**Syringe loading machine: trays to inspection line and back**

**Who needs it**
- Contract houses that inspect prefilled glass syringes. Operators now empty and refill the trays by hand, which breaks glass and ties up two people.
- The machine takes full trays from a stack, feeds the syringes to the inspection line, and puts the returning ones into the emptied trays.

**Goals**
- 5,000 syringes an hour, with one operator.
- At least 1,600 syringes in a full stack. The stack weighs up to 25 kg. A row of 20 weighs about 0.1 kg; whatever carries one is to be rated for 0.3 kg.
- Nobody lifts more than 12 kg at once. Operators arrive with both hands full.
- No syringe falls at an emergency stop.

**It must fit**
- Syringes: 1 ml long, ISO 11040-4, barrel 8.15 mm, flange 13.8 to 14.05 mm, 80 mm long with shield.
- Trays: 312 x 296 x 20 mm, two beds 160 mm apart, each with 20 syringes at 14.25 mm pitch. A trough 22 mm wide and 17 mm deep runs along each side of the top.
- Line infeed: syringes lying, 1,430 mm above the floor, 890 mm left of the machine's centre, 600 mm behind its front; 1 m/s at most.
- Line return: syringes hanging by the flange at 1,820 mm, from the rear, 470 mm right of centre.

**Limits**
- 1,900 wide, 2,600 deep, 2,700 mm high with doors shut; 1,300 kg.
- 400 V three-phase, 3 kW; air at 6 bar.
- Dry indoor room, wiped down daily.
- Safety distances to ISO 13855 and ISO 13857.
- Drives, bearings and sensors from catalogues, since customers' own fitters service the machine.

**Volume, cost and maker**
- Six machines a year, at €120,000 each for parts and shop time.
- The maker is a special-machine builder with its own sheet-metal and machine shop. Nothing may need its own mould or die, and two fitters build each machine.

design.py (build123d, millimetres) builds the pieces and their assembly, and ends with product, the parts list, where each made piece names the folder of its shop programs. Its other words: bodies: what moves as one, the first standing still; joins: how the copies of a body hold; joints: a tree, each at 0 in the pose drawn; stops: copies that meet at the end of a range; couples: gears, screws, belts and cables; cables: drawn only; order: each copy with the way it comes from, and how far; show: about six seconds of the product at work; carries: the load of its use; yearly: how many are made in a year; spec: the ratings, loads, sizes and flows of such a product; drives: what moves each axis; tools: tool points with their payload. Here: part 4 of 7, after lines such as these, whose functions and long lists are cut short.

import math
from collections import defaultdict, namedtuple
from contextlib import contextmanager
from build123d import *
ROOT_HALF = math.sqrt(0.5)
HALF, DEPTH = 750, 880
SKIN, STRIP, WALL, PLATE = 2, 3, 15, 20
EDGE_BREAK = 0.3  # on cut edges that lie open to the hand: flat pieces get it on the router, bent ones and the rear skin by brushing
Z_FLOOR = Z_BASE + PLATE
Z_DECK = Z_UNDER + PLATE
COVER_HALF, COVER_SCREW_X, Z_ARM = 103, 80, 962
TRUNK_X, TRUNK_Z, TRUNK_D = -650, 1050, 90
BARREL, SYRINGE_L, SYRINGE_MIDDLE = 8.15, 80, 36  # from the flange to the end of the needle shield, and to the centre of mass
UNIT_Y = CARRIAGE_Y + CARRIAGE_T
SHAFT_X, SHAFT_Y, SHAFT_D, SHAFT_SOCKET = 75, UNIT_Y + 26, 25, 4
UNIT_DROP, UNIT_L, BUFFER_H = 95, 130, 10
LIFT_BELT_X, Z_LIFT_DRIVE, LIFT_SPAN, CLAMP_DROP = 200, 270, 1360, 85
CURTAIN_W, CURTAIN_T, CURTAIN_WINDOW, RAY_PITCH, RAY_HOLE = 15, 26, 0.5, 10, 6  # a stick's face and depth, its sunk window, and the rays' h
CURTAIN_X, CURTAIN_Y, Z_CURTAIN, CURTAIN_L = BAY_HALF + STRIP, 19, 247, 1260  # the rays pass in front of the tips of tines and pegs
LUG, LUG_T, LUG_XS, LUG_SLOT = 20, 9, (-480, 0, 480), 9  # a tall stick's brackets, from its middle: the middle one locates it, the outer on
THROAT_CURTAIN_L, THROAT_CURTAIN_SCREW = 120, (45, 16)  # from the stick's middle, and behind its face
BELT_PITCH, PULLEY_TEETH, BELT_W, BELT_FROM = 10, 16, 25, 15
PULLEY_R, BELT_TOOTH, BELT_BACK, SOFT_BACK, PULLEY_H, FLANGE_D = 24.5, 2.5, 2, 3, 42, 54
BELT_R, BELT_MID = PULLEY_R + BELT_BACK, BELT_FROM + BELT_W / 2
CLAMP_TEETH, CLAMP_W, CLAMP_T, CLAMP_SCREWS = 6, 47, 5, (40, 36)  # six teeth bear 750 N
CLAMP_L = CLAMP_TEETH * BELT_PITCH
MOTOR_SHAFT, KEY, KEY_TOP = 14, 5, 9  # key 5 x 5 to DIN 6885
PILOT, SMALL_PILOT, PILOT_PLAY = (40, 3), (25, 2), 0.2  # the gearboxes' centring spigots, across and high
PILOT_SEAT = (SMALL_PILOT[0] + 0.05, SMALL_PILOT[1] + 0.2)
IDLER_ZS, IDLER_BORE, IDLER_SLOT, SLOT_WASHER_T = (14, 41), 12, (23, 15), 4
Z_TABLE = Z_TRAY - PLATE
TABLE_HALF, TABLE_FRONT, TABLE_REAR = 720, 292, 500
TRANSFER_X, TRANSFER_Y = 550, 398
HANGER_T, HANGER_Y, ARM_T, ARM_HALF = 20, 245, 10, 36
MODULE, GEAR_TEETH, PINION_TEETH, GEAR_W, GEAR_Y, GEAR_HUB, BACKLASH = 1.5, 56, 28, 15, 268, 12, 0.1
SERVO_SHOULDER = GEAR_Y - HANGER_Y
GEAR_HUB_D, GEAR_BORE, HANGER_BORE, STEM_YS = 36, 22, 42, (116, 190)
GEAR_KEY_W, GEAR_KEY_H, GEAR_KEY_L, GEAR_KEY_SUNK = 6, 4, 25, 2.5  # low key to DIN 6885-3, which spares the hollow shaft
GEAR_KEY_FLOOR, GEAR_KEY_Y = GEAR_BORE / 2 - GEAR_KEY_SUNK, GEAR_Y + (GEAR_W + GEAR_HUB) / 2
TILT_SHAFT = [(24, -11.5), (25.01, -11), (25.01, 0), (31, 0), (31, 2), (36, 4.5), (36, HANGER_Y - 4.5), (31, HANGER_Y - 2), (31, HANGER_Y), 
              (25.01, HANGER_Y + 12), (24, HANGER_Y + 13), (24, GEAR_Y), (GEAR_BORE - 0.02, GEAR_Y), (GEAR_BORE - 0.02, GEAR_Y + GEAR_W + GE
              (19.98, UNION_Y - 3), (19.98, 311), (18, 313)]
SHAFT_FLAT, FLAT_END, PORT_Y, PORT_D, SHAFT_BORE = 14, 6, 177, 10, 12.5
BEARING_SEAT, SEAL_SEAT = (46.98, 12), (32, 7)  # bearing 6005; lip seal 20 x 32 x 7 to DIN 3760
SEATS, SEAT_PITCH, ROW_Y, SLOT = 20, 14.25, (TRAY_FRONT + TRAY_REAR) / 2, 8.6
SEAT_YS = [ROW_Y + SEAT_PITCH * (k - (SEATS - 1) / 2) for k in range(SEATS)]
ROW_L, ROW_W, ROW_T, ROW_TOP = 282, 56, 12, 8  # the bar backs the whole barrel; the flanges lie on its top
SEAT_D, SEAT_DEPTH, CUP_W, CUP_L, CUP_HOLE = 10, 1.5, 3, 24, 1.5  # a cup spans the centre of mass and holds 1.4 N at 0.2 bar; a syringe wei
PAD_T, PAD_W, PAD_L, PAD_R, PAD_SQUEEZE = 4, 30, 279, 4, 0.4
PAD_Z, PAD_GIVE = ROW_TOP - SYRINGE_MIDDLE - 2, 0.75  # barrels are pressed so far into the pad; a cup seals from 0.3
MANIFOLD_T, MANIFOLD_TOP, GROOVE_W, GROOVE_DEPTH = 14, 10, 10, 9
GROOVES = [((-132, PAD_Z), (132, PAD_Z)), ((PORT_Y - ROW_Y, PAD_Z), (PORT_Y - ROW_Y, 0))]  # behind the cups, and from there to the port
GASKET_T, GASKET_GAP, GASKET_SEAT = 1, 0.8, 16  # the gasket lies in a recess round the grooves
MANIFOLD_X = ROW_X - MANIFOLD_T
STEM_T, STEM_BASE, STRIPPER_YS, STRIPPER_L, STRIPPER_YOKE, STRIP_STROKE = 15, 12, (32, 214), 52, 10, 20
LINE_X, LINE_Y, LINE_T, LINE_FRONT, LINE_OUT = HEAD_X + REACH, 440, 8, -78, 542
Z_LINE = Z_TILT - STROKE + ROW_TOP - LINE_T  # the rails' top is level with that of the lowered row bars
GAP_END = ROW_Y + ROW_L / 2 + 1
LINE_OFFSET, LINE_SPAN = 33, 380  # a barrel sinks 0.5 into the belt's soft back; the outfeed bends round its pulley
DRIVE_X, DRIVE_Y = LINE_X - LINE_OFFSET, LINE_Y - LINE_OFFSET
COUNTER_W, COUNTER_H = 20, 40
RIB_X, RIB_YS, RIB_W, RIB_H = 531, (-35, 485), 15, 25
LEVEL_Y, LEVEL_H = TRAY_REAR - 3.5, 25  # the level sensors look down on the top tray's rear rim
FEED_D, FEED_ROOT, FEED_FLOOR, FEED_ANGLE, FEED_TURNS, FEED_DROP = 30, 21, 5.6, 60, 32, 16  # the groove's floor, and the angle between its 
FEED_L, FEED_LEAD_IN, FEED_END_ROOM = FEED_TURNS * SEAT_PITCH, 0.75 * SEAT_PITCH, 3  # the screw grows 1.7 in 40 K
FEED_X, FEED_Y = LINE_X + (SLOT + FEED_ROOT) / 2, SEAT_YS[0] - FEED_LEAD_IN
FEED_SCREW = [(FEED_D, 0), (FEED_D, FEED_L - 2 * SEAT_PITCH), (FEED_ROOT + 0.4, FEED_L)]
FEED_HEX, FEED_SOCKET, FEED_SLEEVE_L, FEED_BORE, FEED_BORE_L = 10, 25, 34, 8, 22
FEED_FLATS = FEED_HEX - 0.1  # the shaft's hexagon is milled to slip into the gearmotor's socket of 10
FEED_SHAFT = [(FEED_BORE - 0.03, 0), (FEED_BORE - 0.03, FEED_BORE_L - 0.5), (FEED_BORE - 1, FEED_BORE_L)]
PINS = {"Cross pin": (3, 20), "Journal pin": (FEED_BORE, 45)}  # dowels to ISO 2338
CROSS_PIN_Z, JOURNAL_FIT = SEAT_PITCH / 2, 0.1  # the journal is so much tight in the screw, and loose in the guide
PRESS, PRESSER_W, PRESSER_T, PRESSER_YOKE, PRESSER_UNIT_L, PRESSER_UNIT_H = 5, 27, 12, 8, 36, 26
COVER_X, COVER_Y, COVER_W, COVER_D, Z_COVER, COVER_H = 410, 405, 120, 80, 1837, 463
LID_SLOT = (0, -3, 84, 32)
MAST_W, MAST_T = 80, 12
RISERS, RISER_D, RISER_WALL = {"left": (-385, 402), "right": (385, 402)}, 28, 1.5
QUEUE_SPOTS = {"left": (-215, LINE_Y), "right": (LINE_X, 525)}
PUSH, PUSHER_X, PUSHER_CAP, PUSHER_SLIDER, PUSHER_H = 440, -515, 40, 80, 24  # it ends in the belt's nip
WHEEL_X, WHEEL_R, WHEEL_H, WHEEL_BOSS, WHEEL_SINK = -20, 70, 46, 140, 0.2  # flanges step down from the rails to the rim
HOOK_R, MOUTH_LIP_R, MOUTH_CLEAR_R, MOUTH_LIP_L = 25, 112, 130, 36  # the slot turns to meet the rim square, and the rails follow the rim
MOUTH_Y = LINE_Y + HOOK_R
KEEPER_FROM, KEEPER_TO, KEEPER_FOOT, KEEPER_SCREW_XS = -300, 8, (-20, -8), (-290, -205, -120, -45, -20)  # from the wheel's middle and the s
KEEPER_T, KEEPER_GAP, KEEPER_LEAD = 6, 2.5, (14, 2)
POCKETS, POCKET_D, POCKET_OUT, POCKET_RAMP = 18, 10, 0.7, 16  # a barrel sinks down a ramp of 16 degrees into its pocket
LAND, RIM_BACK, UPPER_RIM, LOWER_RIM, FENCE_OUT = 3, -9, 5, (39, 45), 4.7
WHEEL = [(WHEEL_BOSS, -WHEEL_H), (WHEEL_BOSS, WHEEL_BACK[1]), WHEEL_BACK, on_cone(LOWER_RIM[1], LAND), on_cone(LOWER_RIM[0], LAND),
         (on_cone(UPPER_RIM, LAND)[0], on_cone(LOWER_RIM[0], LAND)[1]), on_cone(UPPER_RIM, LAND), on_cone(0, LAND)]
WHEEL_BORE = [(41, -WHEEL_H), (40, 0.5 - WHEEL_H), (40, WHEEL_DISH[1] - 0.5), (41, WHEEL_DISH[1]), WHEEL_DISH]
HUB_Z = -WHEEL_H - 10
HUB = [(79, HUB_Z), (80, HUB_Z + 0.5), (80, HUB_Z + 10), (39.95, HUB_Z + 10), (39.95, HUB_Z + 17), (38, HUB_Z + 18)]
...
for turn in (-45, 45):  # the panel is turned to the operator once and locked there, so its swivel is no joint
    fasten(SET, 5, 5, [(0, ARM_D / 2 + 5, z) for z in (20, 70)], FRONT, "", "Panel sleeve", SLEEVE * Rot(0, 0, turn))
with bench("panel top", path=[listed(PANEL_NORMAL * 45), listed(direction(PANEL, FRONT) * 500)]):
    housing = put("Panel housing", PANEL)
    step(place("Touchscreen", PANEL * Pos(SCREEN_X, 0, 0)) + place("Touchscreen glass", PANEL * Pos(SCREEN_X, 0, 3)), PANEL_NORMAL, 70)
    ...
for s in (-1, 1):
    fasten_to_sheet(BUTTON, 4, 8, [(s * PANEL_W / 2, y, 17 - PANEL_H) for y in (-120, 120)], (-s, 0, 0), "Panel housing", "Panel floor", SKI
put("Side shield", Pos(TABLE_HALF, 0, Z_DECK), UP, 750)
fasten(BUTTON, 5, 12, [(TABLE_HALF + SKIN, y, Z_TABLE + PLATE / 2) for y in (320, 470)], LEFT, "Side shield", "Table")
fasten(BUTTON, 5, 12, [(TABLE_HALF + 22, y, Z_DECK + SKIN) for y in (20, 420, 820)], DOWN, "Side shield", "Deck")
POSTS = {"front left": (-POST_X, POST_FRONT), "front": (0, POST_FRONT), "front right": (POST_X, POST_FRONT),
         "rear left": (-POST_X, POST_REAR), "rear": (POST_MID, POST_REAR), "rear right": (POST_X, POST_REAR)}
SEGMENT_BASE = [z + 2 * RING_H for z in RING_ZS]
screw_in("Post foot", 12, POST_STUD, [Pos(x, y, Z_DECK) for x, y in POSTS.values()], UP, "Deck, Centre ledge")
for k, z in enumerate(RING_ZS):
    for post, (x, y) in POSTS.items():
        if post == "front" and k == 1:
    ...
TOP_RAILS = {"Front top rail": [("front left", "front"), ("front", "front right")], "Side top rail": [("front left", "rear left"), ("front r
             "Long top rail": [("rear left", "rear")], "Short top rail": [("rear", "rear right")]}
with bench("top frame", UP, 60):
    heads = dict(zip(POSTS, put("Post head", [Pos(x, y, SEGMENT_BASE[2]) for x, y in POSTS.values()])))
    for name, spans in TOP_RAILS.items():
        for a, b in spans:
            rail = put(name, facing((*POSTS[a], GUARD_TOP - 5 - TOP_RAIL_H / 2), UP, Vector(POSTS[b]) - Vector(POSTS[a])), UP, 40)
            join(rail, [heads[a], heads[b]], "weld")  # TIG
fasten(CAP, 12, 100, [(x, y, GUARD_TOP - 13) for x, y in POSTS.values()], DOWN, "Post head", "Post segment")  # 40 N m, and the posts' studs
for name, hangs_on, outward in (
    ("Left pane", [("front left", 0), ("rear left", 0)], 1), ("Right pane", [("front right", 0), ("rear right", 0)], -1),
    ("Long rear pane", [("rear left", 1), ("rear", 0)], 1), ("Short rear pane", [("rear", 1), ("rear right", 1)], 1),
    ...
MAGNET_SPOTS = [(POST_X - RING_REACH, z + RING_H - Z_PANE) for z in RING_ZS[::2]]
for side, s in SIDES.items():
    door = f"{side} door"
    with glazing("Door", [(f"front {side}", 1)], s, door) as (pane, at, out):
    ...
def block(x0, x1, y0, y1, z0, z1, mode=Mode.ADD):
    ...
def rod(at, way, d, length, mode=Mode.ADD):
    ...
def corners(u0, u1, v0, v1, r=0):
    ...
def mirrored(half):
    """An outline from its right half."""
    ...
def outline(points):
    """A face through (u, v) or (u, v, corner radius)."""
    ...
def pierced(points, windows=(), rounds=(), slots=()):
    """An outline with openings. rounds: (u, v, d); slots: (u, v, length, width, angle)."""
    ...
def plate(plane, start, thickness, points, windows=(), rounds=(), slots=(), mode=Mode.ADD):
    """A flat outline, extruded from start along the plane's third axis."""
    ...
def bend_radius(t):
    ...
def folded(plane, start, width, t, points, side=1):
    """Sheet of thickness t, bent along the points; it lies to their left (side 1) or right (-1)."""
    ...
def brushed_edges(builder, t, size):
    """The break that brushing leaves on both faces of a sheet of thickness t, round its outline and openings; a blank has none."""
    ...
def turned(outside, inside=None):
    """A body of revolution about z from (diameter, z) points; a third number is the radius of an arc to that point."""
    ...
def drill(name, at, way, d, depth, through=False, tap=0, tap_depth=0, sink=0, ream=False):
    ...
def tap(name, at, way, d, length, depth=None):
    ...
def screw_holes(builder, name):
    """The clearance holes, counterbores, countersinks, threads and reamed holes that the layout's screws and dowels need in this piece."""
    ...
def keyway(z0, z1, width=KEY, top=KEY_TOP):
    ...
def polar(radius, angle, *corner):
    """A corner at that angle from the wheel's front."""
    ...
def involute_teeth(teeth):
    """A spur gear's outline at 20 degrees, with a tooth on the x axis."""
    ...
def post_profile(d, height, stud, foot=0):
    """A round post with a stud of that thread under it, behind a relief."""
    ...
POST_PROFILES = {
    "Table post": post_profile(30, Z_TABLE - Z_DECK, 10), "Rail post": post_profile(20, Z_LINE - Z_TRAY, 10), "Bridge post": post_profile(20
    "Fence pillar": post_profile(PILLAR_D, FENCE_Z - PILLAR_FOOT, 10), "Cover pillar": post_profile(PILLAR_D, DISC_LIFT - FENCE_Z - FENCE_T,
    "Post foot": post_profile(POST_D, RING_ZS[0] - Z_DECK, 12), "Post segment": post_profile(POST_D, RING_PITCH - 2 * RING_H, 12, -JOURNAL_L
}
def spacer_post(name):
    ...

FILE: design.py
def make_tilt_gear():
    with BuildPart() as part:
        extrude(involute_teeth(GEAR_TEETH), GEAR_W)
        rod((0, 0, GEAR_W), UP, GEAR_HUB_D, GEAR_HUB)
        rod((0, 0, 0), UP, GEAR_BORE, GEAR_W + GEAR_HUB, Mode.SUBTRACT)
        screw_holes(part, "Tilt gear")
        keyway(0, GEAR_W + GEAR_HUB, GEAR_KEY_W, GEAR_KEY_FLOOR + GEAR_KEY_H)
    return part.part

def make_tilt_pinion():
    with BuildPart() as part:
        extrude(involute_teeth(PINION_TEETH), GEAR_W)
        rod((0, 0, 0), UP, MOTOR_SHAFT, GEAR_W, Mode.SUBTRACT)
        keyway(0, GEAR_W)
    return part.part


def make_head_stem():
    tip, (y0, y1) = MANIFOLD_X - SHAFT_FLAT, STEM_YS
    with BuildPart() as part:
        plate(Plane.XY, -STEM_T / 2, STEM_T, [(0, 10), (STEM_BASE, 10), (STEM_BASE, y0, 4), (tip, y0), (tip, y1), (STEM_BASE, y1, 4), (STEM_BASE, HANGER_Y - 9), (0, HANGER_Y - 9)])
        screw_holes(part, "Head stem")
        drill("Head stem", (0, PORT_Y, 0), RIGHT, PORT_D, tip, through=True)
    return part.part


def groove_plan(width, hand=1):
    """The manifold's grooves, seen from the row bar."""
    with BuildSketch() as shape:
        for (y0, z0), (y1, z1) in GROOVES:
            with Locations(((y0 + y1) / 2, hand * (z0 + z1) / 2)):
                SlotCenterToCenter(math.dist((y0, z0), (y1, z1)), width, rotation=90 * (y0 == y1))
    return shape.sketch


def manifold_plate(name, hand):
    """The row bar bears on its face, which leaves the gasket its recess."""
    with BuildPart() as part:
        block(0, MANIFOLD_T, -ROW_L / 2, ROW_L / 2, hand * MANIFOLD_TOP, hand * (MANIFOLD_TOP - ROW_W))
        for width, depth in ((GASKET_SEAT, GASKET_GAP), (GROOVE_W, GROOVE_DEPTH)):
            extrude(Plane.YZ.offset(MANIFOLD_T) * groove_plan(width, hand), depth, dir=LEFT, mode=Mode.SUBTRACT)
        screw_holes(part, name)
        drill(name, (MANIFOLD_T - GROOVE_DEPTH, PORT_Y - ROW_Y, 0), LEFT, PORT_D, MANIFOLD_T - GROOVE_DEPTH, through=True)
    return part.part


def make_manifold_left():
    return manifold_plate("Manifold left", -1)


def make_manifold_right():
    return manifold_plate("Manifold right", 1)


def make_row_gasket():
    rim = groove_plan(GASKET_SEAT - 0.6) - groove_plan(GROOVE_W)
    with BuildPart() as part:
        extrude(Plane.YZ.offset(-GASKET_T / 2) * rim, GASKET_T, dir=RIGHT)
    return part.part


def make_row_bar():
    """A pocket holds the pad. Its lips are eased at each barrel, so that the pad can give 1.5; with the vacuum off, barrels slide along the pad while their flanges ride on the top lip."""
    half, lead = ROW_L / 2, 0.5
    with BuildPart() as part:
        plate(Plane.XY, ROW_TOP - ROW_W, ROW_W, [(0, -half), (ROW_T - lead, -half), (ROW_T, lead - half), (ROW_T, half - lead), (ROW_T - lead, half), (0, half)],
              rounds=[(ROW_T - SEAT_DEPTH + SEAT_D / 2, y - ROW_Y, SEAT_D) for y in SEAT_YS])
        with BuildSketch(Plane.YZ.offset(ROW_T)), Locations((0, PAD_Z)):
            RectangleRounded(PAD_L, PAD_W, PAD_R)
        extrude(amount=-PAD_T, mode=Mode.SUBTRACT)
        screw_holes(part, "Row bar")
        for y in SEAT_YS:
            drill("Row bar", (ROW_T - PAD_T, y - ROW_Y, PAD_Z), LEFT, CUP_HOLE, ROW_T - PAD_T, through=True)
    return part.part


def make_row_pad():
    """Soft closed-cell foam, squeezed into its pocket; each slot is a suction cup. The holes behind them are so small that the last cup of a row keeps two thirds of the vacuum."""
    with BuildPart() as part:
        with BuildSketch(Plane.YZ):
            RectangleRounded(PAD_L + PAD_SQUEEZE, PAD_W + PAD_SQUEEZE, PAD_R + PAD_SQUEEZE / 2)
            with GridLocations(SEAT_PITCH, 0, SEATS, 1):
                SlotOverall(CUP_L, CUP_W, rotation=90, mode=Mode.SUBTRACT)
        extrude(amount=PAD_T)
    return part.part


def make_stripper_comb():
    """The struts stand on the tray just beyond the flanges and hold it down; the outer ones are longer, so the row comes free bit by bit."""
    spine, root, half = 18, 35, ROW_L / 2 - 7
    struts = []
    for k in range(SEATS // 2 - 1, -SEATS // 2, -1):
        y, tip = k * SEAT_PITCH, 49 + abs(k) // 3
        struts += [(root, y + 2), (tip, y + 2), (tip, y - 2), (root, y - 2)]
    tabs = [p for y in (y - ROW_Y for y in STRIPPER_YS) for p in ((spine, y - 18, 3), (0, y - 18, 3), (0, y + 18, 3), (spine, y + 18))]
    with BuildPart() as part:
        plate(Plane.XY, -SKIN / 2, SKIN, [(spine, -half), *tabs, (spine, half), (root, half), *struts, (root, -half)])
        screw_holes(part, "Stripper comb")
    return part.part


# ======== Made pieces: rails, wheel and chute ========

def rail_plate(name, points, rounds=(), slots=(), motor=None):
    """The syringes hang by their flanges between an inner and an outer rail, on milled and polished edges; x from the slot beside the head."""
    with BuildPart() as part:
        with BuildSketch() as shape:
            add(pierced(points, rounds=[*rounds, (*motor, 20)] if motor else rounds, slots=slots))
            mouth = shape.vertices().filter_by(lambda v: math.dist((v.X, v.Y), (LINE_X + WHEEL_X, MOUTH_Y)) < SLOT)
            if mouth:
                fillet(mouth, 0.5)
        extrude(amount=LINE_T)
        screw_holes(part, name)
        if motor:
            rod((*motor, LINE_T), DOWN, *PILOT_SEAT, Mode.SUBTRACT)
    return part.part


def make_inner_outfeed_rail():
    """It begins behind the head. Past the mouth its lip follows the wheel's rim, and keeps the barrels in their pockets."""
    half, wheel, front = SLOT / 2, LINE_X + WHEEL_X, COVER_Y - COVER_D / 2 - 5
    return rail_plate("Inner outfeed rail", [
        (half, GAP_END, 3), (30, GAP_END, 5), (30, front, 10), (wheel - 110, front, 20), (wheel - 8, front + 25, 10), (wheel - 8, LINE_Y - 12, 6), (wheel + MOUTH_LIP_L, LINE_Y - 12, 5),
        (wheel + MOUTH_LIP_L, MOUTH_Y + 20), (wheel + half, MOUTH_Y + 20), (wheel + half, LINE_Y - half, HOOK_R + half), (half, LINE_Y - half, LINE_OFFSET - half)],
        rounds=[(LINE_X + RISERS["left"][0], RISERS["left"][1], RISER_D + 0.2), (wheel, MOUTH_Y - FENCE_OUT + MOUTH_LIP_R, 2 * MOUTH_LIP_R)],
        slots=[(LINE_OFFSET + LINE_SPAN, DRIVE_Y, *IDLER_SLOT, 0)], motor=(LINE_OFFSET, DRIVE_Y))


def make_outer_outfeed_rail():
    """Its tip ends 0.7 from the wheel's rim."""
    out, half, wheel, rear = LINE_X - LINE_OUT, SLOT / 2, LINE_X + WHEEL_X, LINE_FRONT + PUSH + PUSHER_SLIDER + 2 * PUSHER_CAP
    return rail_plate("Outer outfeed rail", [
        (out, LINE_FRONT, 5), (-half, LINE_FRONT, 3), (-half, LINE_Y + half, LINE_OFFSET + half), (wheel - half, LINE_Y + half, HOOK_R - half),
        (wheel - half, 495), (0, 495, 20), (-25, rear, 5), (out, rear, 5)],
        rounds=[(wheel, MOUTH_Y - LAND - 0.7 + MOUTH_CLEAR_R, 2 * MOUTH_CLEAR_R)])


def make_inner_return_rail():
    half, front = SLOT / 2, COVER_Y - COVER_D / 2 - 5
    return rail_plate("Inner return rail", [
        (-half, GAP_END, 1), (-half, POST_REAR - 15), (-half - 2, POST_REAR), (-30, POST_REAR, 3), (-65, 810, 20), (-65, 450, 20), (-115, 430, 10), (-115, front, 10), (-30, front, 10), (-30, GAP_END, 5)],
        rounds=[(RISERS["right"][0] - LINE_X, RISERS["right"][1], RISER_D + 0.2)], slots=[(-LINE_OFFSET, DRIVE_Y + LINE_SPAN, *IDLER_SLOT, 90)], motor=(-LINE_OFFSET, DRIVE_Y))


def make_outer_return_rail():
    out, half = LINE_OUT - LINE_X, SLOT / 2
    return rail_plate("Outer return rail", [(half, LINE_FRONT, 3), (out, LINE_FRONT, 5), (out, 720, 20), (30, POST_REAR, 3), (half + 2, POST_REAR), (half, POST_REAR - 15)])


def make_rail_rib():
    with BuildPart() as part:
        block(-RIB_W / 2, RIB_W / 2, *RIB_YS, -RIB_H, 0)
        screw_holes(part, "Rail rib")
    return part.part


def make_outfeed_guide():
    """The belt rolls the barrels along it, round the bend and up to the wheel."""
    near, far, start, end = BARREL / 2, BARREL / 2 + COUNTER_W, DRIVE_Y - 22, LINE_OFFSET + LINE_SPAN
    with BuildPart() as part:
        plate(Plane.XY, -COUNTER_H, COUNTER_H, [(-near, start, 8), (-near, LINE_Y + near, LINE_OFFSET + near), (end, LINE_Y + near, 3), (end, LINE_Y + far, 8),
                                                (-far, LINE_Y + far, LINE_OFFSET + far), (-far, start, 8)])
        screw_holes(part, "Outfeed guide")
    return part.part


def make_return_guide():
    """The feed screw's journal floats in its front end."""
    near, far, start, end = BARREL / 2, BARREL / 2 + COUNTER_W, FEED_Y + FEED_L + FEED_END_ROOM, DRIVE_Y + LINE_SPAN
    with BuildPart() as part:
        plate(Plane.XY, -COUNTER_H, COUNTER_H, [(near, start, 1), (far, start, 1), (far, end, 8), (near, end, 8)])
        screw_holes(part, "Return guide")
        drill("Return guide", (FEED_X - LINE_X, start, -FEED_DROP), BACK, FEED_BORE + JOURNAL_FIT, PINS["Journal pin"][1] - FEED_BORE_L + 2)
    return part.part


def make_feed_screw():
    """Left-handed, so that its flank draws the flanges down on the rails; its lead is the pitch of the cups. At the far end the thread grows out of the root, and so parts the barrels gently."""
    root, over = FEED_ROOT / 2, FEED_D / 2 + 1
    flare = FEED_FLOOR / 2 + (over - root) * math.tan(math.radians(FEED_ANGLE / 2))
    with BuildSketch(Plane.XZ) as section:
        Polygon((root, -FEED_FLOOR / 2), (over, -flare), (over, flare), (root, FEED_FLOOR / 2), align=None)
    with BuildPart() as groove:
        sweep(section.sketch, Edge.make_helix(SEAT_PITCH, SEAT_PITCH, FEED_D / 2, lefthand=True), is_frenet=True)
    with BuildPart() as part:
        turned(FEED_SCREW)
        for k in range(-2, FEED_TURNS):
            add(Pos(0, 0, FEED_LEAD_IN + k * SEAT_PITCH) * groove.part, mode=Mode.SUBTRACT)
        drill("Feed screw", (0, 0, 0), UP, FEED_BORE, FEED_BORE_L + 2)
        drill("Feed screw", (0, 0, FEED_L), DOWN, FEED_BORE - JOURNAL_FIT, FEED_BORE_L)
        drill("Feed screw", (0, -FEED_D / 2, CROSS_PIN_Z), BACK, PINS["Cross pin"][0], FEED_D, through=True)
    return part.part


def make_feed_shaft():
    with BuildPart() as part:
        turned(FEED_SHAFT)
        hexagon(FEED_FLATS, -FEED_SOCKET, 0)
        screw_holes(part, "Feed shaft")
        drill("Feed shaft", (0, -FEED_BORE / 2, CROSS_PIN_Z), BACK, PINS["Cross pin"][0], FEED_BORE, through=True, ream=True)
    return part.part


def make_presser():
    """It works under the feed screw, and presses the spaced row into the right head's cups."""
    with BuildPart() as part:
        block(0, PRESSER_W, -ROW_L / 2, ROW_L / 2, -PRESSER_T / 2, PRESSER_T / 2)
        screw_holes(part, "Presser")
    return part.part


def make_riser_tube():
    return ring(RISER_D, RISER_D - 2 * RISER_WALL, 0, Z_LINE + LINE_T - Z_TABLE)


def make_mast():
    with BuildPart() as part:
        block(-MAST_W / 2, MAST_W / 2, -MAST_T / 2, MAST_T / 2, 0, Z_COVER + COVER_H - Z_LINE - LINE_T)
        screw_holes(part, "Mast")
    return part.part


def make_motor_cover():
    x, y = COVER_W / 2, COVER_D / 2
    with BuildPart() as part:
        plate(Plane.XY, 0, COVER_H, corners(-x, x, -y, y, 2 * SKIN), windows=[corners(SKIN - x, x - SKIN, SKIN - y, y - SKIN, SKIN)])
        screw_holes(part, "Motor cover")
    return part.part


def make_motor_cover_lid():
    with BuildPart() as part:
        plate(Plane.XY, 0, STRIP, corners(-COVER_W / 2, COVER_W / 2, -COVER_D / 2, COVER_D / 2, 2 * SKIN), slots=[(*LID_SLOT, 0)])
        screw_holes(part, "Motor cover lid")
    return part.part


def make_pusher_finger():
    """Its arm is low enough to pass under the motor cover."""
    line = -LINE_X - PUSHER_X
    with BuildPart() as part:
        plate(Plane.XZ, -8, 8, [(-15, 31, 2), (17, 31, 1), (17, 1, 1), (line - 3, 1), (line - 3, -20, 2), (line + 3, -20, 2), (line + 3, 1), (line + 9, 1, 1),
                                (line + 9, 14, 3), (32, 14, 5), (32, 45, 8), (-15, 45, 2)])
        screw_holes(part, "Pusher finger")
    return part.part


def make_flange_keeper():
    """It roofs the queue, so that its push neither tips a syringe nor lays one flange on the next. The sensor looks through the hole."""
    (front, heel), (lead, flare) = KEEPER_FOOT, KEEPER_LEAD
    with BuildPart() as part:
        plate(Plane.XY, 0, KEEPER_T, [(KEEPER_FROM, front, 3), (-10, front, 3), (-10, heel - 2, 5), (KEEPER_TO, heel + 10, 5), (KEEPER_TO, HOOK_R + 1, 3), (-20, HOOK_R + 1, 5), (-56, -heel, 20), (KEEPER_FROM, -heel, 3)],
              windows=[corners(DISC_FOOT[0] - 3, DISC_FOOT[1] + 3, 2 * front, heel - 3, 3)], rounds=[(QUEUE_SPOTS["left"][0] - WHEEL_X, 0, 5)])
        plate(Plane.XZ, heel, 2 * HOOK_R, [(KEEPER_FROM, 0), (KEEPER_TO, 0), (KEEPER_TO, KEEPER_GAP), (KEEPER_FROM + lead, KEEPER_GAP), (KEEPER_FROM, KEEPER_GAP + flare)], mode=Mode.SUBTRACT)
        screw_holes(part, "Flange keeper")
    return part.part


def make_wheel_stand():
    top = point(WHEEL_SEAT, (0, STAND_W / 2, STAND_T)) - Vector(WHEEL_X, TABLE_REAR, Z_TABLE)
    with BuildPart() as part:
        folded(Plane.YZ, -STAND_W / 2, STAND_W, STAND_T, [(0, 0), (0, top.Z - top.Y), (top.Y, top.Z)], -1)
        seat = Pos(-WHEEL_X, -TABLE_REAR, -Z_TABLE) * WHEEL_SEAT
        plate(Plane(seat), 0, STAND_T, [(STAND_W / 2, -40), (PILLAR_R - 35, -68, 10), (PILLAR_R + 12, -68, 10), (PILLAR_R + 12, STAND_W / 2, 10), (STAND_W / 2, STAND_W / 2)])
        screw_holes(part, "Wheel stand")
        rod(seat.position, WHEEL_AXIS, PILOT[0] + PILOT_PLAY, STAND_T, Mode.SUBTRACT)
    return part.part


def make_wheel_hub():
    with BuildPart() as part:
        turned(HUB, HUB_BORE)
        keyway(HUB_Z, HUB[-1][1])
        screw_holes(part, "Wheel hub")
    return part.part


def pocket_frame(turn=0):
    """z along a pocketed barrel from its flange, x the way it travels, y outward from its axis."""
    return Rot(0, 0, turn) * facing((WHEEL_R, 0, 0), (1, 0, -1), BACK)


def make_turning_wheel():
    """A syringe that hangs at its front lies level at its top. The flange rests on the upper rim's face; the barrel lies in both rims, against the pockets' steep sides."""
    r, slope, reach = POCKET_D / 2, math.radians(POCKET_RAMP), 20
    foot = (r * math.sin(slope), POCKET_OUT - r * math.cos(slope))
    with BuildSketch() as pocket:
        with Locations((0, POCKET_OUT)):
            Circle(r)
        Polygon((-r, POCKET_OUT), foot, (foot[0] + reach, foot[1] + reach * math.tan(slope)), (foot[0] + reach, 2 * LAND), (-r, 2 * LAND), align=None)
    with BuildPart() as part:
        turned(WHEEL, WHEEL_BORE)
        add([pocket_frame(360 * (k / POCKETS - 0.25)) * Solid.extrude(Pos(0, 0, -5) * pocket.face(), (0, 0, LOWER_RIM[1] + 10)) for k in range(POCKETS)], mode=Mode.SUBTRACT)
        screw_holes(part, "Turning wheel")
    return part.part


def make_wheel_cap():
    with BuildPart() as part:
        turned(WHEEL_CAP)
        screw_holes(part, "Wheel cap")
    return part.part


def make_wheel_cover(edge_break=EDGE_BREAK):
    """It stands on two pillars and, with its foot, on the inner rail."""
    heel, (x0, x1) = WHEEL_SINK / ROOT_HALF - WHEEL_R - DISC_LIFT, DISC_FOOT
    with BuildPart() as part:
        with BuildSketch(Plane.XY.offset(DISC_LIFT)):
            with Locations((0, -DISC_DROP)):
                Circle(DISC_D / 2)
            with Locations((0, -DISC_HOLE_DROP)):
                Circle(DISC_HOLE / 2, mode=Mode.SUBTRACT)
            add(outline(corners(-DISC_D, 0, heel - 68, heel + 11, 6)), mode=Mode.SUBTRACT)
            add(outline(corners(-DISC_D, -90, 12, DISC_D, 10)), mode=Mode.SUBTRACT)
        extrude(amount=STRIP)
        folded(Plane.YZ, x0, x1 - x0, STRIP, [(heel + 20, DISC_LIFT), (heel, DISC_LIFT), (heel - 18, DISC_LIFT + 18)], -1)
        screw_holes(part, "Wheel cover")
        brushed_edges(part, STRIP, edge_break)
    return part.part


def make_wheel_fence():
    """It takes over from the rail's lip beside the upper rim, and keeps the barrels in their pockets until they lie on the wheel."""
    (first, last), outer = PILLAR_ANGLES, PILLAR_R + 14
    with BuildPart() as part:
        plate(Plane.XY, 0, FENCE_T, [polar(FENCE_R + 7, 30, 2), polar(outer, first - 7, 10), polar(outer + 12, (first + last) / 2, 80), polar(outer, last + 7, 10),
                                     polar(FENCE_R + 7, 135, 2), polar(FENCE_R - 20, 125), polar(FENCE_R - 20, 50)],
              rounds=[(0, 0, 2 * FENCE_R), *((*polar(PILLAR_R, angle), 10.2) for angle in PILLAR_ANGLES)])
    return part.part


def make_fence_pillar():
    return spacer_post("Fence pillar")


def make_cover_pillar():
    return spacer_post("Cover pillar")


def make_wheel_tongue():
    """Two blades reach under the barrels, one between the rims and one behind them. They lift a syringe out just before the wheel's top, and it rolls down them to the chute."""
    (length, height), (front, rear) = TONGUE_FOOT, TONGUE_ALONG

    def at_chute(x, z):
        p = point(CHUTE_AT, (x, 0, z)) - TONGUE_AT.position
        return p.X, p.Z

    foot = [at_chute(0, 0), at_chute(-length, 0), at_chute(-length, -height), at_chute(10, -height)]
    with BuildPart() as part:
        plate(Plane.XZ, front, rear + TONGUE_T - front, [*TONGUE_TOP, at_chute(0, SKIN + BED_T), *foot, *TONGUE_UNDER])
        block(TONGUE_DECK, TONGUE_TOP[0][0], front + TONGUE_T, rear, -50, 10, Mode.SUBTRACT)
        screw_holes(part, "Wheel tongue")
    return part.part


def chute_strip(name, side):
    """Barrels roll on the bed; the lane between bed and kerb takes their flanges and keeps them square."""
    edge, mouth = LANE_Y + side * LANE_W / 2, LANE_Y + side * FUNNEL_W / 2
    with BuildPart() as part:
        plate(Plane.XY, 0, BED_T, [(0, mouth), (-FUNNEL_L, edge, 200), (-CHUTE_L, edge), (-CHUTE_L, side * BED_HALF), (0, side * BED_HALF)])
        screw_holes(part, name)
    return part.part


def dip(x, top, radius):
    return [(x + DIP_W / 2, top), (x, top - DIP_DEPTH, radius), (x - DIP_W / 2, top)]


def make_chute_bed():
    """Its dips and the strip over them make a zigzag. Every bend takes speed from a rolling syringe, which leaves at 0.6 m/s at most and can come to rest nowhere."""
    blank = chute_strip("Chute bed", 1)
    with BuildPart() as part:
        add(blank)
        for x in DIP_XS:
            plate(Plane.XZ, -BED_HALF, 2 * BED_HALF, dip(x, BED_T, DIP_R), mode=Mode.SUBTRACT)
    return part.part


def make_zigzag_strip():
    """It hangs under the hood, over the syringes' centre of mass."""
    under = SKIN + BED_T + ZIGZAG_GAP - CHUTE_H
    with BuildPart() as part:
        plate(Plane.XZ, -ZIGZAG_W / 2, ZIGZAG_W, [(-HOOD_FROM, 0), (-HOOD_FROM, -2), (-HOOD_FROM - ZIGZAG_LEAD, under), *(p for x in DIP_XS for p in dip(x, under, 2)), (-CHUTE_L, under), (-CHUTE_L, 0)])
        screw_holes(part, "Zigzag strip")
    return part.part


def make_chute_kerb():
    return chute_strip("Chute kerb", -1)


def make_chute_hood():
    """It makes the chute a tunnel 20 high, where it passes through the guard."""
    with BuildPart() as part:
        plate(Plane.XY, 0, HOOD_T, corners(HOOD_FROM - CHUTE_L, -HOOD_FROM, -CHUTE_W / 2, CHUTE_W / 2, 5))
        screw_holes(part, "Chute hood")
    return part.part


def make_chute(edge_break=EDGE_BREAK):
    half = CHUTE_W / 2
    with BuildPart() as part:
        folded(Plane.YZ, -CHUTE_L, CHUTE_L, SKIN, [(-half, CHUTE_H), (-half, 0), (half, 0), (half, CHUTE_H)])
        screw_holes(part, "Chute")
        brushed_edges(part, SKIN, edge_break)
    return part.part


def chute_rim(x):
    """The height of the chute's rim at x."""
    slope = math.radians(CHUTE_SLOPE)
    return round(CHUTE_TOP[1] + (x - CHUTE_TOP[0]) * math.tan(slope) + CHUTE_H / math.cos(slope))


def make_chute_stand():
    low, high = (chute_rim(CHUTE_STAND_X + x) - Z_DECK for x in (-70, 70))
    with BuildPart() as part:
        folded(Plane.YZ, -70, 140, STRIP, [(0, high), (0, 0), (45, 0)])
        plate(Plane.XZ, 0, STRIP, [(-70, low), (70, high), (-70, high)], mode=Mode.SUBTRACT)
        screw_holes(part, "Chute stand")
    return part.part


def make_chute_bracket():
    low, high = (chute_rim(x - HALF) - 1400 for x in (-110, -40))
    with BuildPart() as part:
        folded(Plane.XY, -55, 115, STRIP, [(-110, 0), (0, 0), (0, 45)])
        plate(Plane.XZ, 0, STRIP, [(-110, 60), (-40, 60), (-40, high), (-110, low)])
        screw_holes(part, "Chute bracket")
    return part.part


# ======== Made pieces: cabinet and panel ========

def make_cabinet_shell():
    with BuildPart() as part:
        folded(Plane.XZ, 0, CABINET_L - 2 * CABINET_END, STRIP, [(SKIN, 32), (SKIN, 0), (CABINET_W, 0), (CABINET_W, CABINET_H), (SKIN, CABINET_H), (SKIN, CABINET_H - 32)])
        screw_holes(part, "Cabinet shell")
    return part.part


def make_cabinet_front_end():
    with BuildPart() as part:
        plate(Plane.XZ, 0, CABINET_END, corners(0, CABINET_W, 0, CABINET_H, 6), rounds=[(HALF + TRUNK_X, TRUNK_Z - Z_CABINET, TRUNK_D)])
        screw_holes(part, "Cabinet front end")
    return part.part


def make_cabinet_rear_end():
    switch, gland, fan = ((p.X + HALF, p.Z - Z_CABINET) for p in (MAIN_SWITCH.position, MAINS_GLAND.position, FAN.position))
    with BuildPart() as part:
        plate(Plane.XZ, 0, CABINET_END, corners(0, CABINET_W, 0, CABINET_H, 6), rounds=[(*switch, 52), (*gland, 20.5), (*fan, 122)])
        screw_holes(part, "Cabinet rear end")
    return part.part

def make_cabinet_door():
    y, z, grille = CABINET_L / 2 - CABINET_END - 1, CABINET_H / 2 - 7, GRILLE.position - AT["Cabinet door"][0].position
    with BuildPart() as part:
        plate(Plane.YZ, 0, SKIN, corners(-y, y, -z, z, 3), windows=[corners(grille.Y - 25, grille.Y + 25, grille.Z - 165, grille.Z + 165, 4)])
        screw_holes(part, "Cabinet door")
    return part.part


def make_mounting_plate():
    with BuildPart() as part:
        plate(Plane.YZ, -MOUNT_T, MOUNT_T, corners(30 - CABINET_L / 2, CABINET_L / 2 - 30, -280, 280, 5))
        screw_holes(part, "Mounting plate")
    return part.part


def make_arm_collar():
    with BuildPart() as part:
        turned(ARM_COLLAR, ARM_COLLAR_BORE)
        screw_holes(part, "Arm collar")
    return part.part


def make_panel_arm():
    reach = PANEL_Y - STRIP + COLLAR_T
    with BuildPart() as part:
        with BuildLine() as path:
            FilletPolyline((0, 0, 0), (0, reach, 0), (0, reach, ARM_TOP - Z_ARM), radius=ARM_BEND)
        with BuildSketch(Plane.XZ):
            Circle(ARM_D / 2)
            Circle(ARM_D / 2 - ARM_WALL, mode=Mode.SUBTRACT)
        sweep(path=path.wire())
        screw_holes(part, "Panel arm")
    return part.part


def make_panel_sleeve():
    with BuildPart() as part:
        with BuildSketch():
            Circle(SLEEVE_D / 2)
            Circle(SLEEVE_D / 2 - SLEEVE_WALL, mode=Mode.SUBTRACT)
        extrude(amount=SLEEVE_L + SLEEVE_D)
        split(bisect_by=Plane(Pos(0, 0, SLEEVE_L) * Rot(PANEL_SLOPE, 0, 0)), keep=Keep.BOTTOM)
        screw_holes(part, "Panel sleeve")
    return part.part


def tray(width, length, height, t):
    """A sheet with four flanges, which rise from z = 0 by height; the corners close to 0.3."""
    x, y, bend, side = width / 2, length / 2, t + bend_radius(t), math.copysign(1, height)
    folded(Plane.XZ, bend + 1 - y, length - 2 * bend - 2, t, [(-x, height), (-x, 0), (x, 0), (x, height)], side)
    folded(Plane.YZ, bend + 1 - x, width - 2 * bend - 2, t, [(-y, height), (-y, 0), (y, 0), (y, height)], side)
    for s in (-1, 1):
        block(s * x, s * (x - t), t + 0.3 - y, y - t - 0.3, side * (bend + 2), height)
        block(t - x, x - t, s * y, s * (y - t), side * (bend + 2), height)


def make_panel_floor():
    axis = point((PANEL * Pos(0, 0, -PANEL_H)).inverse(), (0, PANEL_Y, Z_SLEEVE + SLEEVE_L))
    with BuildPart() as part:
        tray(PANEL_W - 2 * SKIN - 0.2, PANEL_L - 2 * SKIN - 0.6, 28, STRIP)
        rod((round(axis.X), round(axis.Y), 0), UP, 40, STRIP, Mode.SUBTRACT)
        for s in (-1, 1):
            rod((s * TWO_HAND_X, TWO_HAND_Y, 0), UP, BUTTON_HOLE, STRIP, Mode.SUBTRACT)
        screw_holes(part, "Panel floor")
    return part.part


def make_panel_housing(edge_break=EDGE_BREAK):
    with BuildPart() as part:
        tray(PANEL_W, PANEL_L, -PANEL_H, SKIN)
        with BuildSketch():
            with Locations((SCREEN_X, 0)):
                RectangleRounded(SCREEN_W - 28, SCREEN_L - 28, 3)
            with Locations([(BUTTON_X, y) for y in BUTTON_YS]):
                Circle(BUTTON_HOLE / 2)
        extrude(amount=-SKIN, mode=Mode.SUBTRACT)
        screw_holes(part, "Panel housing")
        brushed_edges(part, SKIN, edge_break)
    return part.part


# ======== Made pieces: guard ========

def make_side_shield(edge_break=EDGE_BREAK):
    with BuildPart() as part:
        folded(Plane.XZ, -40, 900, SKIN, [(0, SHIELD_H), (0, 0), (34, 0)])
        for y0, y1, z0, z1 in ((525, 760, 1720, 1908), (70, 200, 1660, 2060)):
            plate(Plane.YZ, 0, SKIN, corners(y0, y1, z0 - Z_DECK, z1 - Z_DECK, 25), mode=Mode.SUBTRACT)
        screw_holes(part, "Side shield")
        brushed_edges(part, SKIN, edge_break)
    return part.part


def guard_post(name):
    with BuildPart() as part:
        turned(POST_PROFILES[name])
        tap(name, (0, 0, POST_PROFILES[name][-1][1]), DOWN, 12, 18)
    return part.part


def make_post_foot():
    return guard_post("Post foot")


def make_post_segment():
    return guard_post("Post segment")


POST_HEAD = post_profile(POST_D, GUARD_TOP - SEGMENT_BASE[2], 12, -JOURNAL_L)[5:]
POST_SPACER = [(POST_D - 1, 0), (POST_D, 0.5), (POST_D, 2 * RING_H - 0.5), (POST_D - 1, 2 * RING_H)]
POST_SPACER_BORE = [(JOURNAL + 0.2, 0), (JOURNAL + 0.2, 2 * RING_H)]


def make_post_head():
    with BuildPart() as part:
        turned(POST_HEAD)
        screw_holes(part, "Post head")
    return part.part


def make_post_spacer():
    with BuildPart() as part:
        turned(POST_SPACER, POST_SPACER_BORE)
    return part.part


def clamp_ring(name, height, bore):
    with BuildPart() as part:
        with BuildSketch() as eye:
            Circle(POST_D / 2)
            Rectangle(RING_REACH + 14, RING_ARM, align=(Align.MIN, Align.CENTER))
            fillet(eye.vertices().filter_by(lambda v: 10 < v.X < POST_D / 2), 5)
        extrude(amount=height / 2, both=True)
        drill(name, (0, 0, height / 2), DOWN, bore, height, through=True, ream=True)
        screw_holes(part, name)
    return part.part


def make_pane_ring():
    return clamp_ring("Pane ring", RING_H, JOURNAL)


def make_hinge_ring():
    blank = clamp_ring("Hinge ring", RING_H - HINGE_PLAY, HINGE_BUSH[0])
    with BuildPart() as part:
        add(blank)
        chamfer(part.faces().sort_by(Axis.Z)[-1].inner_wires()[0].edges(), 0.5)
    return part.part


def make_hinge_sleeve():
    """It carries the post's clamp load, 42 kN before it yields, and the ring's bush turns on it."""
    return ring(HINGE_BUSH[1] - 0.05, JOURNAL, -RING_H / 2, RING_H / 2)


def make_clamp_disc():
    with BuildPart() as part:
        turned(DISC)
        screw_holes(part, "Clamp disc")
    return part.part


def post_span(a, b):
    return math.dist(POSTS[a], POSTS[b])


def top_rail(name):
    with BuildPart() as part:
        block(POST_D / 2, post_span(*TOP_RAILS[name][0]) - POST_D / 2, -TOP_RAIL_T / 2, TOP_RAIL_T / 2, -TOP_RAIL_H / 2, TOP_RAIL_H / 2)
    return part.part


def make_front_top_rail():
    return top_rail("Front top rail")


def make_side_top_rail():
    return top_rail("Side top rail")


def make_long_top_rail():
    return top_rail("Long top rail")


def make_short_top_rail():
    return top_rail("Short top rail")


def pane(name, a, b, notch=(), windows=(), rounds=()):
    end = post_span(a, b) - PANE_GAP
    with BuildPart() as part:
        plate(Plane.XZ, -PANE_T / 2, PANE_T, [(PANE_GAP, 0, 5), *notch, (end, 0, 5), (end, PANE_H, 5), (PANE_GAP, PANE_H, 5)], windows=windows, rounds=rounds)
        screw_holes(part, name)
    return part.part


def make_door():
    return pane("Door", "front left", "front", rounds=[(x, z, MAGNET_D + 0.1) for x, z in MAGNET_SPOTS])


def make_left_pane():
    y0, y1 = (CHUTE_Y - POST_FRONT + s * (CHUTE_W / 2 + 6) for s in (-1, 1))
    return pane("Left pane", "front left", "rear left", notch=[(y0, 0, 5), (y0, 45, 8), (y1, 45, 8), (y1, 0, 5)])


def make_right_pane():
    return pane("Right pane", "front right", "rear right")


def make_long_rear_pane():
    return pane("Long rear pane", "rear left", "rear")


def make_short_rear_pane():
    """The line's rails come in through the head of a T, and the syringes through its stem; neither lets a hand pass."""
    top, neck, foot = (Z_LINE - Z_PANE + z for z in (15, -4, -85))
    window = [(LINE_X - POST_MID + x, z, r) for x, z, r in mirrored([(8, foot, 6), (8, neck, 2), (32, neck, 6), (32, top, 6)])]
    return pane("Short rear pane", "rear", "rear right", windows=[window])


def make_door_handle():
    with BuildPart() as part:
        rod((0, 0, 0), UP, HANDLE_D, HANDLE_L)
        screw_holes(part, "Door handle")
    return part.part


def make_sign_plate():
    with BuildPart() as part:
        plate(Plane.XZ, -SKIN / 2, SKIN, corners(-SIGN_W / 2, SIGN_W / 2, -SIGN_H / 2, SIGN_H / 2, 2))
    return part.part


# ======== Bought pieces, drawn simply to their sizes ========

def hexagon(across_flats, z0, z1, mode=Mode.ADD):
    with BuildSketch(Plane.XY.offset(z0)) as shape:
        RegularPolygon(across_flats / 2, 6, major_radius=False)
    extrude(shape.sketch, z1 - z0, mode=mode)


def ring(outside, inside, z0, z1):
    with BuildPart() as part:
        turned([(outside, z0), (outside, z1)], [(inside, z0), (inside, z1)])
    return part.part


def make_screw(name):
    kind, d, length = SCREW_SIZES[name]
    shank, key = [(0.8 * d, -length), (d, 0.1 * d - length)], SOCKET[d] * (1 if kind == CAP else 0.7)
    head = {
        CAP: [(d, 0), (HEAD_D[d], 0), (HEAD_D[d], 0.9 * d), (0.9 * HEAD_D[d], d)],
        BUTTON: [(d, 0), (1.9 * d if d < 6 else 1.75 * d, 0), (1.9 * d if d < 6 else 1.75 * d, 0.08 * d), (0.8 * d, 0.55 * d, 1.1 * d)],
        SUNK: [(d, (1 - SUNK_HEAD) * d / 2), (SUNK_HEAD * d, 0)],
        SET: [(d, 0)],
    }[kind]
    with BuildPart() as part:
        turned(shank + head)
        hexagon(key, head[-1][1] - 0.45 * d, head[-1][1], Mode.SUBTRACT)
    return part.part


def nut(d, across_flats, height):
    with BuildPart() as part:
        hexagon(across_flats, 0, height)
        rod((0, 0, 0), UP, d, height, Mode.SUBTRACT)
    return part.part


def make_foot_nut():
    return nut(20, 30, 10)


def make_tongue_nut():
    return nut(5, 8, 4.7)


def make_clinch_nut(d):
    shank, body = CLINCH_SIZES[d]
    with BuildPart() as part:
        turned([(shank, -0.9), (shank, 0), (body, 0), (body, 2)], [(d, -0.9), (d, 2)])
    return part.part


def make_gland_nut():
    return nut(20, 24, 5)


def make_button_nut():
    return nut(22, 27, 5)


def make_spacer():
    return nut(6, 10, 20)


def make_retaining_washer():
    return ring(18, 6.4, 0, WASHER_T)


def make_slot_washer():
    return ring(23, 8.4, 0, SLOT_WASHER_T)


def make_pin(d, length):
    with BuildPart() as part:
        turned([(0.8 * d, 0), (d, 0.1 * d), (d, length - 0.1 * d), (0.8 * d, length)])
    return part.part


def make_gear_key():
    with BuildPart() as part:
        with BuildSketch(Plane.YZ):
            SlotOverall(GEAR_KEY_L, GEAR_KEY_W, rotation=90)
        extrude(amount=GEAR_KEY_H)
    return part.part


def make_idler_sleeve():
    return ring(18.9, IDLER_BORE, *IDLER_ZS)


def make_tilt_bearing_inner():
    return ring(32, 25, 0, 12)


def make_tilt_bearing_outer():
    return ring(47, 32.6, 0, 12)


def make_lip_seal():
    return ring(SEAL_SEAT[0] + 0.25, TILT_SHAFT[-2][0] - 0.5, 0, SEAL_SEAT[1])


def make_hinge_bush():
    outside, bore, length = HINGE_BUSH
    return ring(outside + 0.04, bore, -length / 2, length / 2)


def make_lift_buffer():
    return ring(40, SHAFT_D - 0.7, 0, BUFFER_H)


def make_levelling_foot():
    with BuildPart() as part:
        turned([(90, 0), (90, 8), (80, 13), (34, 22), (20, 24), (20, 105)])
        hexagon(24, 26, 38)
    return part.part


def make_lift_shaft():
    length = Z_TABLE - Z_FLOOR + 2 * SHAFT_SOCKET
    with BuildPart() as part:
        turned([(SHAFT_D - 2, 0), (SHAFT_D, 1), (SHAFT_D, length - 1), (SHAFT_D - 2, length)])
        screw_holes(part, "Lift shaft")
    return part.part


def make_ball_bush_unit():
    with BuildPart() as part:
        plate(Plane.XY, -UNIT_L / 2, UNIT_L, mirrored([(38, UNIT_Y - SHAFT_Y), (38, 15), (25, 15), (18, 25.5)]), rounds=[(0, 0, SHAFT_D + 0.04)])
        screw_holes(part, "Ball bush unit")
    return part.part


def motor_shaft(name, shoulder, length):
    with BuildPart() as part:
        turned([(18, -20), (18, shoulder), (MOTOR_SHAFT, shoulder), (MOTOR_SHAFT, shoulder + length - 0.5), (MOTOR_SHAFT - 1, shoulder + length)])
        block(4, KEY_TOP, -KEY / 2, KEY / 2, shoulder + 1, shoulder + length - 1)
        screw_holes(part, name)
    return part.part


def centring_spigot(d, height):
    """On a gearbox's flange, round the bore of its shaft."""
    rod((0, 0, 0), UP, d - 0.02, height)
    rod((0, 0, height), DOWN, 18.1, height + 20.1, Mode.SUBTRACT)

def make_lift_gearmotor():
    """Worm gear behind the flange; motor, brake and encoder stand on it."""
    y, z = -30, -63
    with BuildPart() as part:
        rod((0, 0, 0), DOWN, 76, 25)
        plate(Plane.XY, -95, 70, corners(-39, 58, -52, 40, 8))
        for x, d, length in ((58, 90, 14), (72, 108, 170), (242, 120, 70), (312, 58, 30)):
            rod((x, y, z), RIGHT, d, length)
        for turn in (Pos(0, y, z) * Rot(30 * k + 15, 0, 0) for k in range(12)):
            with Locations(turn * Pos(157, 0, 55)):
                Box(150, 4, 10)
        block(110, 200, y - 38, y + 38, z - 50, z - 100)
        centring_spigot(*PILOT)
        screw_holes(part, "Lift gearmotor")
    return part.part


def make_lift_gearmotor_shaft():
    return motor_shaft("Lift gearmotor shaft", WALL + 2, PULLEY_H - 2.5)


def servo(name, length):
    """Flange, planetary gear, motor, brake and feedback cap, with the plug on its side."""
    with BuildPart() as part:
        plate(Plane.XY, -16, 16, corners(-30, 30, -30, 30, 5))
        rod((0, 0, -16), DOWN, 58, 50)
        plate(Plane.XY, 30 - length, length - 96, corners(-30, 30, -30, 30, 9))
        rod((0, 0, 30 - length), DOWN, 54, 30)
        rod((25, 0, 48 - length), RIGHT, 20, 22)
        centring_spigot(*PILOT)
        screw_holes(part, name)
    return part.part


def make_transfer_servo():
    return servo("Transfer servo", 215)


def make_transfer_servo_shaft():
    return motor_shaft("Transfer servo shaft", PLATE + 2, PULLEY_H - 2.5)


def make_geared_servo():
    return servo("Geared servo", 185)


def make_geared_servo_shaft():
    return motor_shaft("Geared servo shaft", SERVO_SHOULDER, GEAR_W - 0.5)


def make_belt_gearmotor():
    with BuildPart() as part:
        turned([(16, -200), (16, -185), (40, -185), (42, -183), (42, -62), (38, -62), (38, -58), (42, -58), (42, 0)])
        centring_spigot(*SMALL_PILOT)
        screw_holes(part, "Belt gearmotor")
    return part.part


def make_belt_gearmotor_shaft():
    return motor_shaft("Belt gearmotor shaft", LINE_T + 2, PULLEY_H - 2.5)


def make_feed_gearmotor():
    """A worm gear with a hollow output; the motor points outward."""
    with BuildPart() as part:
        plate(Plane.XY, -FEED_SLEEVE_L, FEED_SLEEVE_L - 2, corners(-20, 20, -30, FEED_DROP, 2))
        rod((-20, -14, -18), LEFT, 32, 95)
        rod((0, 0, 0), DOWN, 15.1, FEED_SLEEVE_L, Mode.SUBTRACT)
        rod((0, 0, -14.95), DOWN, 20.1, 6.1, Mode.SUBTRACT)
        screw_holes(part, "Feed gearmotor")
    return part.part


def make_feed_gearmotor_sleeve():
    """With the hub of its worm wheel, which the housing locates."""
    with BuildPart() as part:
        rod((0, 0, -FEED_SLEEVE_L), UP, 15, FEED_SLEEVE_L - 1)
        rod((0, 0, -15), DOWN, 20, 6)
        hexagon(FEED_HEX + 0.05, -FEED_SOCKET, 0, Mode.SUBTRACT)
        screw_holes(part, "Feed gearmotor sleeve")
    return part.part


def belt_tooth(play=0):
    """A T10 tooth on the pulley's rim at +x."""
    tip = PULLEY_R - BELT_TOOTH
    return [(tip - play, -1.75 - play), (PULLEY_R + 0.5, -2.8 - play), (PULLEY_R + 0.5, 2.8 + play), (tip - play, 1.75 + play)]


def flanged_teeth():
    with BuildSketch(Plane.XY.offset(BELT_FROM - 0.5)) as teeth:
        Circle(PULLEY_R)
        with PolarLocations(0, PULLEY_TEETH):
            Polygon(*belt_tooth(0.2), align=None, mode=Mode.SUBTRACT)
    extrude(teeth.sketch, BELT_W + 1)
    for z in (BELT_FROM - 2, PULLEY_H - 1.5):
        rod((0, 0, z), UP, FLANGE_D, 1.5)


def make_belt_pulley():
    with BuildPart() as part:
        flanged_teeth()
        rod((0, 0, 2), UP, 36, BELT_FROM - 4)
        rod((0, 0, 0), UP, MOTOR_SHAFT, PULLEY_H, Mode.SUBTRACT)
        keyway(0, PULLEY_H)
    return part.part


def make_idler_pulley():
    with BuildPart() as part:
        flanged_teeth()
        rod((0, 0, 0), UP, 19, PULLEY_H, Mode.SUBTRACT)
    return part.part


def toothed_belt(span, back=0):
    wrap = [360 * k / PULLEY_TEETH for k in range(1 - PULLEY_TEETH // 4, PULLEY_TEETH // 4)]
    teeth = [Location((x, 0), turn) for x in range(0, span + 1, BELT_PITCH) for turn in (-90, 90)]
    teeth += [Location((x, 0), turn + a) for x, turn in ((0, 180), (span, 0)) for a in wrap]
    with BuildPart() as part:
        with BuildSketch(Plane.XY.offset(BELT_FROM)):
            with Locations((span / 2, 0)):
                SlotCenterToCenter(span, 2 * (BELT_R + back))
                SlotCenterToCenter(span, 2 * PULLEY_R, mode=Mode.SUBTRACT)
            with Locations(teeth):
                Polygon(*belt_tooth(), align=None)
        extrude(amount=BELT_W)
    return part.part


def make_lift_belt():
    return toothed_belt(LIFT_SPAN)


def make_transfer_belt():
    return toothed_belt(2 * TRANSFER_X)


def make_line_belt():
    return toothed_belt(LINE_SPAN, SOFT_BACK)


def make_belt_clamp():
    """Six of the belt's teeth lie in its grooves."""
    grip, half = BELT_BACK + BELT_TOOTH, BELT_W / 2 + 0.5
    with BuildPart() as part:
        block(-CLAMP_L / 2, CLAMP_L / 2, -CLAMP_W / 2, CLAMP_W / 2, 0, grip + CLAMP_T)
        block(-CLAMP_L, CLAMP_L, -half, half, 0, BELT_BACK, Mode.SUBTRACT)
        for k in range(CLAMP_TEETH):
            plate(Plane.XZ, -half, 2 * half, [((k + 0.5) * BELT_PITCH - CLAMP_L / 2 + x, BELT_R - r) for r, x in belt_tooth()], mode=Mode.SUBTRACT)
        screw_holes(part, "Belt clamp")
    return part.part


def make_lift_switch():
    with BuildPart() as part:
        plate(Plane.XY, 0, 30, corners(-24, 24, -28, 28, 3))
        plate(Plane.XY, 30, 22, corners(-24, 24, -4, 28, 3))
        screw_holes(part, "Lift switch")
    return part.part


def make_photo_sensor():
    with BuildPart() as part:
        plate(Plane.XY, 0, 16, corners(-20, 20, -18, 18, 3))
        rod((0, 8, 16), UP, 12, 2)
        screw_holes(part, "Photo sensor")
    return part.part


def make_level_sensor():
    with BuildPart() as part:
        plate(Plane.XY, 0, LEVEL_H, corners(-22, 22, -10, 10, 2))
        block(-9, 9, -5, 5, LEVEL_H - 1, LEVEL_H, Mode.SUBTRACT)
        screw_holes(part, "Level sensor")
    return part.part


def curtain_stick(name, length, lugs=()):
    """It lies along x and looks along z; its rays fill its whole length."""
    with BuildPart() as part:
        block(-length / 2, length / 2, -CURTAIN_W / 2, CURTAIN_W / 2, -CURTAIN_T, 0)
        block(-length / 2, length / 2, -RAY_HOLE / 2, RAY_HOLE / 2, -CURTAIN_WINDOW, 0, Mode.SUBTRACT)
        for x in lugs:
            block(x - LUG / 2, x + LUG / 2, CURTAIN_W / 2, CURTAIN_W / 2 + LUG, -LUG_T, 0)
        screw_holes(part, name)
        for x in (x for x in lugs if x):
            with BuildSketch(), Locations((x, (CURTAIN_W + LUG) / 2)):
                SlotOverall(LUG_SLOT, CLEARANCE[3])
            extrude(amount=-LUG_T, mode=Mode.SUBTRACT)
    return part.part


def make_light_curtain_sender():
    return curtain_stick("Light curtain sender", CURTAIN_L, LUG_XS)


def make_light_curtain_receiver():
    return curtain_stick("Light curtain receiver", CURTAIN_L, LUG_XS)


def make_throat_light_curtain_sender():
    return curtain_stick("Throat light curtain sender", THROAT_CURTAIN_L)


def make_throat_light_curtain_receiver():
    return curtain_stick("Throat light curtain receiver", THROAT_CURTAIN_L)
